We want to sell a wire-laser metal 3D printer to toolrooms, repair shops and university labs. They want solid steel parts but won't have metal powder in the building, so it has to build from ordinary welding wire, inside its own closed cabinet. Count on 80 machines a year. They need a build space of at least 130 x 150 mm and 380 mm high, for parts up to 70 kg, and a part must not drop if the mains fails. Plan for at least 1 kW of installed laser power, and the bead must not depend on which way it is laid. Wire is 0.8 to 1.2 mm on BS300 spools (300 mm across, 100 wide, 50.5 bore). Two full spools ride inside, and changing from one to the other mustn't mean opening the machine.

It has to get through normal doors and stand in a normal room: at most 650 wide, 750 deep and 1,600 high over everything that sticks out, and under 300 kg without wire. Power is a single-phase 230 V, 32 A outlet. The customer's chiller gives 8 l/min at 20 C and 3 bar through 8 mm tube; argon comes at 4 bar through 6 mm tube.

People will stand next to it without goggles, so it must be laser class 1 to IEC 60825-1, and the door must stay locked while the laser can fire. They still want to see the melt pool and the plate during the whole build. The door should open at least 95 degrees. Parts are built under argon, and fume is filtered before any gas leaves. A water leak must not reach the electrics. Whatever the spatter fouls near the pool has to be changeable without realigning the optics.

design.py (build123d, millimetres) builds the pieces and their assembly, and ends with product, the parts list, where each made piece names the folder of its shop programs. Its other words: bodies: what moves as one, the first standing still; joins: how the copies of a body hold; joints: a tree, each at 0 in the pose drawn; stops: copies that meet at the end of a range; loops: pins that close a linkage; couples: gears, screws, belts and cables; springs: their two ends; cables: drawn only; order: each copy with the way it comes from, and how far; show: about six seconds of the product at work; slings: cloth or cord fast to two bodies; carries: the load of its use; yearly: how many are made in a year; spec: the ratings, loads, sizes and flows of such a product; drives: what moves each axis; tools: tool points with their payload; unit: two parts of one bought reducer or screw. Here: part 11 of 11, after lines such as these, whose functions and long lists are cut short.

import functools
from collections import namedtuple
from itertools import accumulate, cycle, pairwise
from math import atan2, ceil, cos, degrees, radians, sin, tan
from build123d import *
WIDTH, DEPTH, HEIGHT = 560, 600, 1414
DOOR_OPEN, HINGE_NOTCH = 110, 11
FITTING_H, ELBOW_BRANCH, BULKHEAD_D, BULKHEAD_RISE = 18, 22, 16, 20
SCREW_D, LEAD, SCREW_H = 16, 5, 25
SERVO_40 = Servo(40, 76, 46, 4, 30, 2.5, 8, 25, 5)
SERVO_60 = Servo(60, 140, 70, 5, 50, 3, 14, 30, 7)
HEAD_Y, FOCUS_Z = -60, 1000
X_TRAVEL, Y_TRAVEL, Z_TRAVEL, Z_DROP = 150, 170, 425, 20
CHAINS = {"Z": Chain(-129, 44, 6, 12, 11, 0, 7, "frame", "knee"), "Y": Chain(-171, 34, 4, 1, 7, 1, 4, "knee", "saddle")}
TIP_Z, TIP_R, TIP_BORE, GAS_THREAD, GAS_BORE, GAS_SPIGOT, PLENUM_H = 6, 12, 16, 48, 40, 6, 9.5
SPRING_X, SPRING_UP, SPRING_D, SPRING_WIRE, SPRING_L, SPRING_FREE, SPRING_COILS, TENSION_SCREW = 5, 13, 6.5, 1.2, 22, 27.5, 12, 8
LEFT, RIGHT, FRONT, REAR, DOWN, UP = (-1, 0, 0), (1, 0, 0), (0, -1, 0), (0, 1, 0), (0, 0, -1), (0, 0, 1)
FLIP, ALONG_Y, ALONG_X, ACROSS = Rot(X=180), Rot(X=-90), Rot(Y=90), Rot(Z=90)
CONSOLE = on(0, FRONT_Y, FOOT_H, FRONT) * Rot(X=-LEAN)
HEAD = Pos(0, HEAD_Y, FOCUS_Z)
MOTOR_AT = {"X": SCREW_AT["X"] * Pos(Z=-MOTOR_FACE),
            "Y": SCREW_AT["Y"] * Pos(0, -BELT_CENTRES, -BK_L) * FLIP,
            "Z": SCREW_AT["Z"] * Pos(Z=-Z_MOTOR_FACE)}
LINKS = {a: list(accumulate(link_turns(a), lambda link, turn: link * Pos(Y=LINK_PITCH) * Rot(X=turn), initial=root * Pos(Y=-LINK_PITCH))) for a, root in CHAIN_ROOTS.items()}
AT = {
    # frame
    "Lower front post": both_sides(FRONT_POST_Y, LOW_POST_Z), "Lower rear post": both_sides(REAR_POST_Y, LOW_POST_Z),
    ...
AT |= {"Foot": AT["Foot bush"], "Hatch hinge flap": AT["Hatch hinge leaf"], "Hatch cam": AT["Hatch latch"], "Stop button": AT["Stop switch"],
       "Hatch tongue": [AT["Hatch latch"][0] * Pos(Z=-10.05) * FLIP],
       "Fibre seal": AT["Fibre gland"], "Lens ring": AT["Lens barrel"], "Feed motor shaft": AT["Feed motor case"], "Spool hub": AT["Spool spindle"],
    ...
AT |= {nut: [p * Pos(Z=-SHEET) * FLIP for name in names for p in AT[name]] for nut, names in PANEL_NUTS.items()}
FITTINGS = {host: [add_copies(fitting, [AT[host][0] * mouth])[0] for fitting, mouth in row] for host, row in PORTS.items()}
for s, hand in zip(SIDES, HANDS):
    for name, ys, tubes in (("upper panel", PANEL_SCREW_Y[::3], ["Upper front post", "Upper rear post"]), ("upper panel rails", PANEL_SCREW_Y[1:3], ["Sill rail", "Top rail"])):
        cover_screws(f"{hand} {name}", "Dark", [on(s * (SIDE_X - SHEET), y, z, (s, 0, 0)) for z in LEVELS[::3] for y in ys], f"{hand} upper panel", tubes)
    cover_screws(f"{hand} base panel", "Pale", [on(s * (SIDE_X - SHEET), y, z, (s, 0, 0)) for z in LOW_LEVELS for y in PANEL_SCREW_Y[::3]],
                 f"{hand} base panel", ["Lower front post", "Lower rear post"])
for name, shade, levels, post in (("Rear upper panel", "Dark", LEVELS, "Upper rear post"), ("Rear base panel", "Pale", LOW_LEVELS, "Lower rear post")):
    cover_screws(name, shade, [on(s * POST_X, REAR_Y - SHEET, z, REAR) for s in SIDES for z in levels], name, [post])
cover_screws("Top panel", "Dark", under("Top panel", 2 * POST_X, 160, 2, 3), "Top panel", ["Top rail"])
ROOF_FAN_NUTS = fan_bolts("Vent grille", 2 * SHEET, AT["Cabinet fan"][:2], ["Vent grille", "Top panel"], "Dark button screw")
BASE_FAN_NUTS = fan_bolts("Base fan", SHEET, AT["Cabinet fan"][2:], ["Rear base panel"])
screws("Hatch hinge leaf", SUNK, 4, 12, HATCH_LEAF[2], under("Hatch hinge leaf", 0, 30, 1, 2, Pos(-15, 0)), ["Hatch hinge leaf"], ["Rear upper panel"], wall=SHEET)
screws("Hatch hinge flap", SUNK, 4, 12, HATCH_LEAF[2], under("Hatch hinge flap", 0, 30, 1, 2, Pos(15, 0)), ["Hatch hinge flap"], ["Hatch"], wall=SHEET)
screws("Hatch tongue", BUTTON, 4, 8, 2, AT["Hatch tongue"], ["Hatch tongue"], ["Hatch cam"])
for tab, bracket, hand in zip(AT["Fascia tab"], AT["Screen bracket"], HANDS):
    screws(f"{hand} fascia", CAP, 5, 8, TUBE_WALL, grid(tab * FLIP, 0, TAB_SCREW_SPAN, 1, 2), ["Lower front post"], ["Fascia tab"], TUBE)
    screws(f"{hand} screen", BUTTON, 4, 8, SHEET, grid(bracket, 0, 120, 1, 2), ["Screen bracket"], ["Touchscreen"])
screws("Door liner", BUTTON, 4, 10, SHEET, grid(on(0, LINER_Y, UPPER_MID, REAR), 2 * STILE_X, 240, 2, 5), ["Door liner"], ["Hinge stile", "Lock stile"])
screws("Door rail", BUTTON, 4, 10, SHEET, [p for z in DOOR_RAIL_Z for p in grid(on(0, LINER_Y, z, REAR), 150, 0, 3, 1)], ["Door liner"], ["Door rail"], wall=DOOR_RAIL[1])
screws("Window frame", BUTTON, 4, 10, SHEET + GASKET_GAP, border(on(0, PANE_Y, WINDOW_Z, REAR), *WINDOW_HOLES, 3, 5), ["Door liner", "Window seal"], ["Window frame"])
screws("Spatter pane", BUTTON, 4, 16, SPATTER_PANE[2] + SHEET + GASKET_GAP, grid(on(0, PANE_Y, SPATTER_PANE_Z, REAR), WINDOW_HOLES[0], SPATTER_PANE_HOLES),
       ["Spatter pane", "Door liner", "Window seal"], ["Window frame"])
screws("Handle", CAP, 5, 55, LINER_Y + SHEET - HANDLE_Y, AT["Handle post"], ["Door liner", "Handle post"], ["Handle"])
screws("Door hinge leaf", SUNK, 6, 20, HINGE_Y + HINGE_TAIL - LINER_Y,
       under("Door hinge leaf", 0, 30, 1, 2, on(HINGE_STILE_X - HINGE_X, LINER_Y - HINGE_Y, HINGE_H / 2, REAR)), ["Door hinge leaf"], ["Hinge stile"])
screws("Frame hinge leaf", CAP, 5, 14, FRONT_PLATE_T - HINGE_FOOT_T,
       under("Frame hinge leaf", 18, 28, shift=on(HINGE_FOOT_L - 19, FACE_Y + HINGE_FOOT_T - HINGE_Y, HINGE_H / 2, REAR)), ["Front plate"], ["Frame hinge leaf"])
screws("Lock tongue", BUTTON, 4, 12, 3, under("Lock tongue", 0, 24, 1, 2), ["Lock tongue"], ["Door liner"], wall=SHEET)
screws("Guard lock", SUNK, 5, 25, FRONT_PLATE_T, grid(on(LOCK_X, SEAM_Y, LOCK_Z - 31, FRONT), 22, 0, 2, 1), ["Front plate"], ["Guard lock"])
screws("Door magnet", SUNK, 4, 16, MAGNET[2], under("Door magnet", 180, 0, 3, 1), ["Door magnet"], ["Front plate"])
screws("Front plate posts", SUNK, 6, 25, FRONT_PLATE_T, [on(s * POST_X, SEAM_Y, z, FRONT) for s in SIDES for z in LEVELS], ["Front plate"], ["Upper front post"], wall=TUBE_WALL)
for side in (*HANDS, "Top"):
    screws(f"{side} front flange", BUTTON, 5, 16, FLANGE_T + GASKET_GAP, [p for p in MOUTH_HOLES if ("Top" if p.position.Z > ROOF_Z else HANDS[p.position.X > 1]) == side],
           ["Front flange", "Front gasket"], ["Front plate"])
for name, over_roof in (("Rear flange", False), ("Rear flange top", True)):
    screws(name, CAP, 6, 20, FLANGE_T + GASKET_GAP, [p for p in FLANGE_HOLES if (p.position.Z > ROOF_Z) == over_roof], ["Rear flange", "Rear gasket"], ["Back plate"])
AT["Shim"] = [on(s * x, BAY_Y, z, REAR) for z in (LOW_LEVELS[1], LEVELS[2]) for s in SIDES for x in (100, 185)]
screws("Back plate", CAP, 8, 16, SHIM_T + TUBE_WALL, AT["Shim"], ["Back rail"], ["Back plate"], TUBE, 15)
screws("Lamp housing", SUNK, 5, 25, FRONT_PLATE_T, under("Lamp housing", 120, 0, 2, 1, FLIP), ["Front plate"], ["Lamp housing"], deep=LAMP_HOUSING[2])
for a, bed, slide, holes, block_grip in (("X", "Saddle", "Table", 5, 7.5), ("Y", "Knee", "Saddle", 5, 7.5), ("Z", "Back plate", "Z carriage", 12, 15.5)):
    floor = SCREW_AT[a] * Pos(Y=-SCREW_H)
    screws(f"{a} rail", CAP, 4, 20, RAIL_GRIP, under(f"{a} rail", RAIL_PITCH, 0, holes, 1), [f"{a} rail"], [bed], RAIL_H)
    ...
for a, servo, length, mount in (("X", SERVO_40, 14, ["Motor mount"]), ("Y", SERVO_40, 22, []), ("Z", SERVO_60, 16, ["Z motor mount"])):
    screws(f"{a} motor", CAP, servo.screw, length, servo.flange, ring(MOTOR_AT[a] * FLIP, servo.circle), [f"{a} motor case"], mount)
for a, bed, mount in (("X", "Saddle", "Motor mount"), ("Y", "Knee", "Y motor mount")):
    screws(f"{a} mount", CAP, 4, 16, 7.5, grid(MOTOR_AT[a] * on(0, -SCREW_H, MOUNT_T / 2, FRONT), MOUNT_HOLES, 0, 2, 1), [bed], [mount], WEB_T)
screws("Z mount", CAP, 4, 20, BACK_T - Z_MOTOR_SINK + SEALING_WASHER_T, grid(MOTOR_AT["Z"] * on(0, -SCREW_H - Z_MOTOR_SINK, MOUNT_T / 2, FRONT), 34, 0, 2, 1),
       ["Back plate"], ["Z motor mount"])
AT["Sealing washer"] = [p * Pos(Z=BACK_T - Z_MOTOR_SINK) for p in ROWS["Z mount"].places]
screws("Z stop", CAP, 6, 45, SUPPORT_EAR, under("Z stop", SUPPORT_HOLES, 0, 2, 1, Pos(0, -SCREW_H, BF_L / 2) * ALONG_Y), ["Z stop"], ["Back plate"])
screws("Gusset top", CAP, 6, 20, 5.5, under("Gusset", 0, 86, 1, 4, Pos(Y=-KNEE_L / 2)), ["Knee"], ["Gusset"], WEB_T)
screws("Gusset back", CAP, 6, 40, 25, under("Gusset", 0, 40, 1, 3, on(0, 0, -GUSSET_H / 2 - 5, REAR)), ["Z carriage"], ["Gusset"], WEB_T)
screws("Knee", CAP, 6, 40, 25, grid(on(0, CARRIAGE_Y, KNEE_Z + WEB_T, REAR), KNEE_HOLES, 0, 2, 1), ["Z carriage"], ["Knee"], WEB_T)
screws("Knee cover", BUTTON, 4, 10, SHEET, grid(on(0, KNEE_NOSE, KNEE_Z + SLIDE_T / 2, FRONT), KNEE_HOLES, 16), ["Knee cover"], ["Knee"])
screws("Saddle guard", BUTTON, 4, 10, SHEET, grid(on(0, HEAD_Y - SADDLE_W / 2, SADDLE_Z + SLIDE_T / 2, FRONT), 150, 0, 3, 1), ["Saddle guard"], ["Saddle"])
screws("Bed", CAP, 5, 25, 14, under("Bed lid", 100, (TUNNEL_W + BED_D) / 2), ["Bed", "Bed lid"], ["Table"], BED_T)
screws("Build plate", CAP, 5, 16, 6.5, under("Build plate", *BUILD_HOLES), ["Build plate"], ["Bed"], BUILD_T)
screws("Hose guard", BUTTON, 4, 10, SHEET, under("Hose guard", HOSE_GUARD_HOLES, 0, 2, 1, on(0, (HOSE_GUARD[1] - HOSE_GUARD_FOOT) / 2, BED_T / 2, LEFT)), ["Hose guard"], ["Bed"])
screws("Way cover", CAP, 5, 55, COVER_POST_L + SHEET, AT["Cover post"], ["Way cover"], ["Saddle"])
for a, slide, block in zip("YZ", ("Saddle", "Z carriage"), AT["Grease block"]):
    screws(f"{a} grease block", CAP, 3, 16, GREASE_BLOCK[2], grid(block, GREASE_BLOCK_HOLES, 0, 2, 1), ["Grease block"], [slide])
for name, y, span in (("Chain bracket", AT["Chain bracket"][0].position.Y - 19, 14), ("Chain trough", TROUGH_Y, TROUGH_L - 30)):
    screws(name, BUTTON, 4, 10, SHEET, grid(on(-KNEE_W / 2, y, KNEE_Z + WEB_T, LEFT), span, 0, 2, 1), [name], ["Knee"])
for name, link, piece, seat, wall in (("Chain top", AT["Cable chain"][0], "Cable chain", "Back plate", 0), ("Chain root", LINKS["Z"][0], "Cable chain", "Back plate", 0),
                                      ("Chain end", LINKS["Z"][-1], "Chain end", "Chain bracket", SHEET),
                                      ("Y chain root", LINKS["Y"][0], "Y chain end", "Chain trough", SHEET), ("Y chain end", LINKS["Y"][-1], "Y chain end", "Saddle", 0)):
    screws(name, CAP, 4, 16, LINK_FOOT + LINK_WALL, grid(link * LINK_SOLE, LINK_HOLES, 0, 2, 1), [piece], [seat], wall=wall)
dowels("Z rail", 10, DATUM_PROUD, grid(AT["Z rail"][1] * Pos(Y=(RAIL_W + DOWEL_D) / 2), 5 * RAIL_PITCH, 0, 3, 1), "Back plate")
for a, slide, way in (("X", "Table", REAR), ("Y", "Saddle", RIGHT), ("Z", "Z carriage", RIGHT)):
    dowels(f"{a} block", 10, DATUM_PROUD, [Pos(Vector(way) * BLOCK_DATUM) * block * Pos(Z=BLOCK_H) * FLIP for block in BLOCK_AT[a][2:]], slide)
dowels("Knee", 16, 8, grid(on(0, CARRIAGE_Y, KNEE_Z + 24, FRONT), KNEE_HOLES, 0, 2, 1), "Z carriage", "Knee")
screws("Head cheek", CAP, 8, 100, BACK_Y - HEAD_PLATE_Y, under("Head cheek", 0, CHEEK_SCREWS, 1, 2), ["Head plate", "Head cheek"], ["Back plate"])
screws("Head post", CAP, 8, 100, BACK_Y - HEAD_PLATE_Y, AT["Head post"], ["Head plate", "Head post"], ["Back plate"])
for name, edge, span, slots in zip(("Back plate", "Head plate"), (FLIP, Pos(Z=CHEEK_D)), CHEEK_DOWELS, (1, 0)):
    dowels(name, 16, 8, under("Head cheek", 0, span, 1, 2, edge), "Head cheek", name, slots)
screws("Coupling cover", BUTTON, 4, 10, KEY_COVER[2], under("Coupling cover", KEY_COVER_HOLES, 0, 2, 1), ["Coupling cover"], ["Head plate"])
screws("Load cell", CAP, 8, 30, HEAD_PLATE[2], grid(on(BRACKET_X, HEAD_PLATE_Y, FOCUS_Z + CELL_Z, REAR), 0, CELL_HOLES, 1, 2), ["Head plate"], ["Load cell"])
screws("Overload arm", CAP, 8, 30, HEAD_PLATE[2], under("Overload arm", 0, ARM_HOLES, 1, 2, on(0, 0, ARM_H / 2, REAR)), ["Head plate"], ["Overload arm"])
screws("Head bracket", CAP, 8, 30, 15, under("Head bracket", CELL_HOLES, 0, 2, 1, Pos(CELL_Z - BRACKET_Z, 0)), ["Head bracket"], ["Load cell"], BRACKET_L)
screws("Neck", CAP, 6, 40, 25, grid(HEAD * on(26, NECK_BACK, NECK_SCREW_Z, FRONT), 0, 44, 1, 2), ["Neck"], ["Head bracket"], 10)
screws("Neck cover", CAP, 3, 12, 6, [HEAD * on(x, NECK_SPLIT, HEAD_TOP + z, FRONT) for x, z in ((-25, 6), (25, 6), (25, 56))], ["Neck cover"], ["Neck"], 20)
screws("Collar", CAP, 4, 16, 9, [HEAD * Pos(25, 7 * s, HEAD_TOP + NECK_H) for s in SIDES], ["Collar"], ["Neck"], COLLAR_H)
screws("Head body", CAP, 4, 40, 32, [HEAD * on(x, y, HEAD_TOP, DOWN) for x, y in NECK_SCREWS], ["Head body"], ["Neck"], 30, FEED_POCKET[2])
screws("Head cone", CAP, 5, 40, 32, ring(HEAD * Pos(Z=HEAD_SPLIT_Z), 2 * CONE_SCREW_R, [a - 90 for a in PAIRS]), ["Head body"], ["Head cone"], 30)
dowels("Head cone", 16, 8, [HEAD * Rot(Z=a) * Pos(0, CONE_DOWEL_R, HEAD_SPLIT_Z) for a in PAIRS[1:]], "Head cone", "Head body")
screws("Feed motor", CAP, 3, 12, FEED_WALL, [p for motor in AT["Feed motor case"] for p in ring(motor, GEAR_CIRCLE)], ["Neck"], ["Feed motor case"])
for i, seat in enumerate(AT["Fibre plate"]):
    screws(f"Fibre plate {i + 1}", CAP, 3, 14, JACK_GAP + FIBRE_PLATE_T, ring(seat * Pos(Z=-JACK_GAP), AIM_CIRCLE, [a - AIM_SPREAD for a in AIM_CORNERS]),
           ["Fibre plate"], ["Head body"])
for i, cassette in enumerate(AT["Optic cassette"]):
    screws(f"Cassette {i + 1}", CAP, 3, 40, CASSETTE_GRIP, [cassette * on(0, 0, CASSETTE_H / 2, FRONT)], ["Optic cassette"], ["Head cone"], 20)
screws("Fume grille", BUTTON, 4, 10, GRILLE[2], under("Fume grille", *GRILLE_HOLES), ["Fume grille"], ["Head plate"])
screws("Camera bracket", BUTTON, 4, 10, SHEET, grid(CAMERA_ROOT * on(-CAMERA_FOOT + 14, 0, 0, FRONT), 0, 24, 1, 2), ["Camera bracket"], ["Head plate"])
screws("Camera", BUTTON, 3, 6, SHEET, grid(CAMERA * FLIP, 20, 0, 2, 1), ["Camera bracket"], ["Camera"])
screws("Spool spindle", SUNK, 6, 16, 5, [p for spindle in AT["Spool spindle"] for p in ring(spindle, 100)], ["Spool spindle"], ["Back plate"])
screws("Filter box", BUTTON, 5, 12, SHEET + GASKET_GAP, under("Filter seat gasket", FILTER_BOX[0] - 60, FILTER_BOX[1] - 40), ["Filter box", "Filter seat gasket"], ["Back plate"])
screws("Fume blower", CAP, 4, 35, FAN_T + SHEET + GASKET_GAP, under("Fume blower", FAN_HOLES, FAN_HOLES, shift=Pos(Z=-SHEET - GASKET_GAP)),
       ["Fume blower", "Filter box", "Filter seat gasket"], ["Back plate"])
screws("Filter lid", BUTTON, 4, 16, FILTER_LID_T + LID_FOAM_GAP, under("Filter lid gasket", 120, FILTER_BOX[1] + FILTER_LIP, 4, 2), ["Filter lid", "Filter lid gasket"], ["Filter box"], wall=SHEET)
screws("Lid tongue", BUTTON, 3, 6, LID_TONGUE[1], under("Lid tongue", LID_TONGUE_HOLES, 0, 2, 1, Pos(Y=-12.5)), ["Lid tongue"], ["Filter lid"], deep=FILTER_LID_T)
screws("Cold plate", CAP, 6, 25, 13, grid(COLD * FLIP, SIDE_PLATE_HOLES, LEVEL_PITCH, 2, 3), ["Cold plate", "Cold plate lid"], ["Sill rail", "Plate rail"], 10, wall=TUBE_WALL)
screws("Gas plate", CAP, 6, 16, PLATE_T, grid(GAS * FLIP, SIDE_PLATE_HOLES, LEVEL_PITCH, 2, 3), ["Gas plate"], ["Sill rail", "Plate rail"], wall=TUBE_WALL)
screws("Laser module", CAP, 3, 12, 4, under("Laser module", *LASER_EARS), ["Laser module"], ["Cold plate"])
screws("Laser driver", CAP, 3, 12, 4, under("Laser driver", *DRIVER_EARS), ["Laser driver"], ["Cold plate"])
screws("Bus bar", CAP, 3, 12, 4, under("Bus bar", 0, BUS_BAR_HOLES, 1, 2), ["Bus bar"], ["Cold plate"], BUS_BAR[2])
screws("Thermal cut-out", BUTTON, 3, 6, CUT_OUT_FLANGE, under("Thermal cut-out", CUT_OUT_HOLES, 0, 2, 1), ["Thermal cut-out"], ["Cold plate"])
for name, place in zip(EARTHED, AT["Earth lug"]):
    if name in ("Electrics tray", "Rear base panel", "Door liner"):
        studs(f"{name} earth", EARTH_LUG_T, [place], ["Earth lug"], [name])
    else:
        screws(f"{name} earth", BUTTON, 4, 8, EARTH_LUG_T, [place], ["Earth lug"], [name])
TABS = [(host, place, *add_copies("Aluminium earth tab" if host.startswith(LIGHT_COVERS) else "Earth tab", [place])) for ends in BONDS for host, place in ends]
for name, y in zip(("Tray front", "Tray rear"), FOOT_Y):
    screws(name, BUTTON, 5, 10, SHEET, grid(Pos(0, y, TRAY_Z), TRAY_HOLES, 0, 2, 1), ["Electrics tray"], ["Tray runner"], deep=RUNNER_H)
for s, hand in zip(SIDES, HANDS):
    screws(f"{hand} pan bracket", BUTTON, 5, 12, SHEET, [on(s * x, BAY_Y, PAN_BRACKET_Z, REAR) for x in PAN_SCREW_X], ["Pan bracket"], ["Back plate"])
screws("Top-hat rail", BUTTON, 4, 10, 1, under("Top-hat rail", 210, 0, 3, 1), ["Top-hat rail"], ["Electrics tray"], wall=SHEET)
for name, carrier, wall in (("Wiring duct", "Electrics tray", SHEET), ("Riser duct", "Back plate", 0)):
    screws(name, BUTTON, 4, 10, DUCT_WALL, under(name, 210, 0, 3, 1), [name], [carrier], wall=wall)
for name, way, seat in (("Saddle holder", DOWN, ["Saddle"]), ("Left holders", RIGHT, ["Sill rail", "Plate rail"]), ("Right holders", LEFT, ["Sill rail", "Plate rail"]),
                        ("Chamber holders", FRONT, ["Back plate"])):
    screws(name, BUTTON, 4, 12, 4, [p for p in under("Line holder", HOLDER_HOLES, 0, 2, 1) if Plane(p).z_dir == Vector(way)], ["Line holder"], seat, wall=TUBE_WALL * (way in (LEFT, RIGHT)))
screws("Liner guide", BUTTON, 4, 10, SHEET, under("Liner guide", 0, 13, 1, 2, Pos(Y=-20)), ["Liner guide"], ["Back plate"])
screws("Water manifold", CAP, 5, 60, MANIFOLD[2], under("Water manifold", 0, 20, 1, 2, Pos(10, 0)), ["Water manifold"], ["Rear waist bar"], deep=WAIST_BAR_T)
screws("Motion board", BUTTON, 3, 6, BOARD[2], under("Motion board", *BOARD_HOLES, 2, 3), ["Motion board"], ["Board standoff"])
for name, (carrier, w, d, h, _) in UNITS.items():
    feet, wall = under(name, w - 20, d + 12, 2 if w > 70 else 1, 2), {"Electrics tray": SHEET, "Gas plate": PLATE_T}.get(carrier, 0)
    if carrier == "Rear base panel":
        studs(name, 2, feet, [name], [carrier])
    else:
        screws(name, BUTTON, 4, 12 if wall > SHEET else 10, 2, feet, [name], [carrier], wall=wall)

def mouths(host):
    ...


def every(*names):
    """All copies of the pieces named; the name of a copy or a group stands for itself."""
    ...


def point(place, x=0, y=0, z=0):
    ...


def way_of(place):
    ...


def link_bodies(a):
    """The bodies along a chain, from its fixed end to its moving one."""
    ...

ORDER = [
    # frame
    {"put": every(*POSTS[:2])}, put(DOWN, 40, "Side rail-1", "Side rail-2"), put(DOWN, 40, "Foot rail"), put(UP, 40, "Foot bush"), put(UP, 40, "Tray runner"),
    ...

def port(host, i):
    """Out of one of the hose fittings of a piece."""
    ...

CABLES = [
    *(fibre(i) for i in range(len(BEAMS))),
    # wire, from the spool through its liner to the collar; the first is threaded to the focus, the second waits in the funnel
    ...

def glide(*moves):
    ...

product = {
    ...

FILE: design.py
    "couples": [*({"follows": f"{a.lower()} screw", "drive": f"{a.lower()} axis", "ratio": -360 / LEAD, "between": [f"{a} screw-1", f"{a} nut-1"], "unit": True} for a in "XYZ"),
                {"follows": "y motor", "drive": "y screw", "between": ["Motor pulley-1", "Screw pulley-1"], "belt": "Y belt-1"},
                *({"follows": f"idler {i}", "drive": f"feed {i}", "between": [f"Idler outer ring-{i}", f"Feed wheel-{i}"], "friction": True} for i in (1, 2))],
    "loops": [{"between": link_bodies(a)[chain.closing:chain.closing + 2], "at": point(LINKS[a][chain.closing + 1]), "axis": list(LEFT)} for a, chain in CHAINS.items()],
    "springs": [{"copy": f"Feed spring-{i + 1}", "from": [f"lever {i + 1}", point(place)], "to": ["frame", point(place, z=SPRING_L)]} for i, place in enumerate(AT["Feed spring"])],
    "slings": [[bellows, "knee", "saddle"] for bellows in every("Y bellows")],
    "cables": CABLES,
    # Thrust is torque x 2 pi x 0.9 / lead; the belt passes 95% of it.
    "drives": [{"joint": "x axis", "by": every("X motor case", "X motor shaft"), "rated": 360, "peak": 1070, "speed": 100, "brake": False},
               {"joint": "y axis", "by": every("Y motor case", "Y motor shaft"), "rated": 340, "peak": 1000, "speed": 100, "brake": False},
               {"joint": "z axis", "by": every("Z motor case", "Z motor shaft"), "rated": 1430, "peak": 4300, "speed": 50, "brake": True},
               *({"joint": f"feed {i}", "by": [f"Feed motor case-{i}", f"Feed motor shaft-{i}"], "rated": 1.5, "peak": 2, "speed": 145, "brake": False} for i in (1, 2))],
    "tools": [{"on": "Build plate-1", "at": [0, HEAD_Y, FOCUS_Z - Z_DROP], "payload_kg": 80}],
    "carries": [{"on": ["Build plate-1"], "newtons": 785}],
    "order": ORDER,
    "show": [{"light": True, "seconds": 0.3},
             *glide((0.6, {"z axis": Z_DROP - 1, "x axis": -65, "y axis": -70}),
                    (0.7, {"x axis": 65, "feed 1": 780, "spool 1": 70}), (0.7, {"y axis": 70, "feed 1": 1620, "spool 1": 140}),
                    (0.7, {"x axis": -65, "feed 2": 780, "spool 2": 70}), (0.7, {"y axis": -70, "feed 2": 1620, "spool 2": 140}),
                    (1.3, {"z axis": -330, "x axis": 0})),
             {"move": {"door": DOOR_OPEN - 5}, "seconds": 1.4}],
    "spec": {"size": [WIDTH, None, HEIGHT], "grams": 250000,
             "volts": 230, "watts": 5000,
             "mates": [["Z rail-1", "rail 15"], ["X block-1", "square block 15 top"], ["Z nut-1", "ball nut 16"], ["Nut housing-3", "nut housing 16"],
                       ["Fixed bearing-3", "BK 12"], ["Floating bearing-3", "BF 12"], ["Z screw-1", "screw end 12"],
                       *([mount, f"servo {size} input", point(MOTOR_AT[a]), way_of(MOTOR_AT[a] * FLIP)]
                         for mount, a, size in (("Motor mount-1", "X", SERVO_40.size), ("Z motor mount-1", "Z", SERVO_60.size))),
                       ["Bed-1", "G1/8 port", point(AT["Bed"][0] * mouths("Bed")[0]), list(LEFT)],
                       ["Water manifold-1", "G1/8 port", point(port("Water manifold", 5), z=-FITTING_H), list(UP)],
                       ["Fascia-1", "22 hole", point(AT["Stop switch"][0]), way_of(CONSOLE)]],
             "flows": [*({"of": "water", "bar": 3, "in": point(port(host, a), z=-2), "out": point(port(host, b), z=-2), "bore": 3}
                         for host, ways in {"Water manifold": ((4, 3), (4, 5), (0, 1), (2, 1)), "Cold plate": [(1, 0)], "Back plate": ((2, 3), (1, 0)),
                                            "Head body": [(2, 1)], "Bed": [(1, 0)]}.items() for a, b in ways),
                       {"of": "water", "bar": 3, "in": point(AT["Jacket fitting"][0], z=11), "out": point(AT["Jacket fitting"][1], z=11), "bore": 2},
                       {"of": "argon", "bar": 0.2, "in": point(port("Head body", 0), z=-2), "out": point(HEAD, 0, 6, TIP_Z + 2), "bore": 3}],
             "work": [{"drive": f"{a} screw", "by": "motor", "out": f"{a} axis", "travel": travel, "newtons": newtons, "rated": rated}
                      for a, travel, newtons, rated in (("x", X_TRAVEL, 100, 320), ("y", Y_TRAVEL, 100, 300), ("z", Z_TRAVEL, 1050, 1270))]},
}
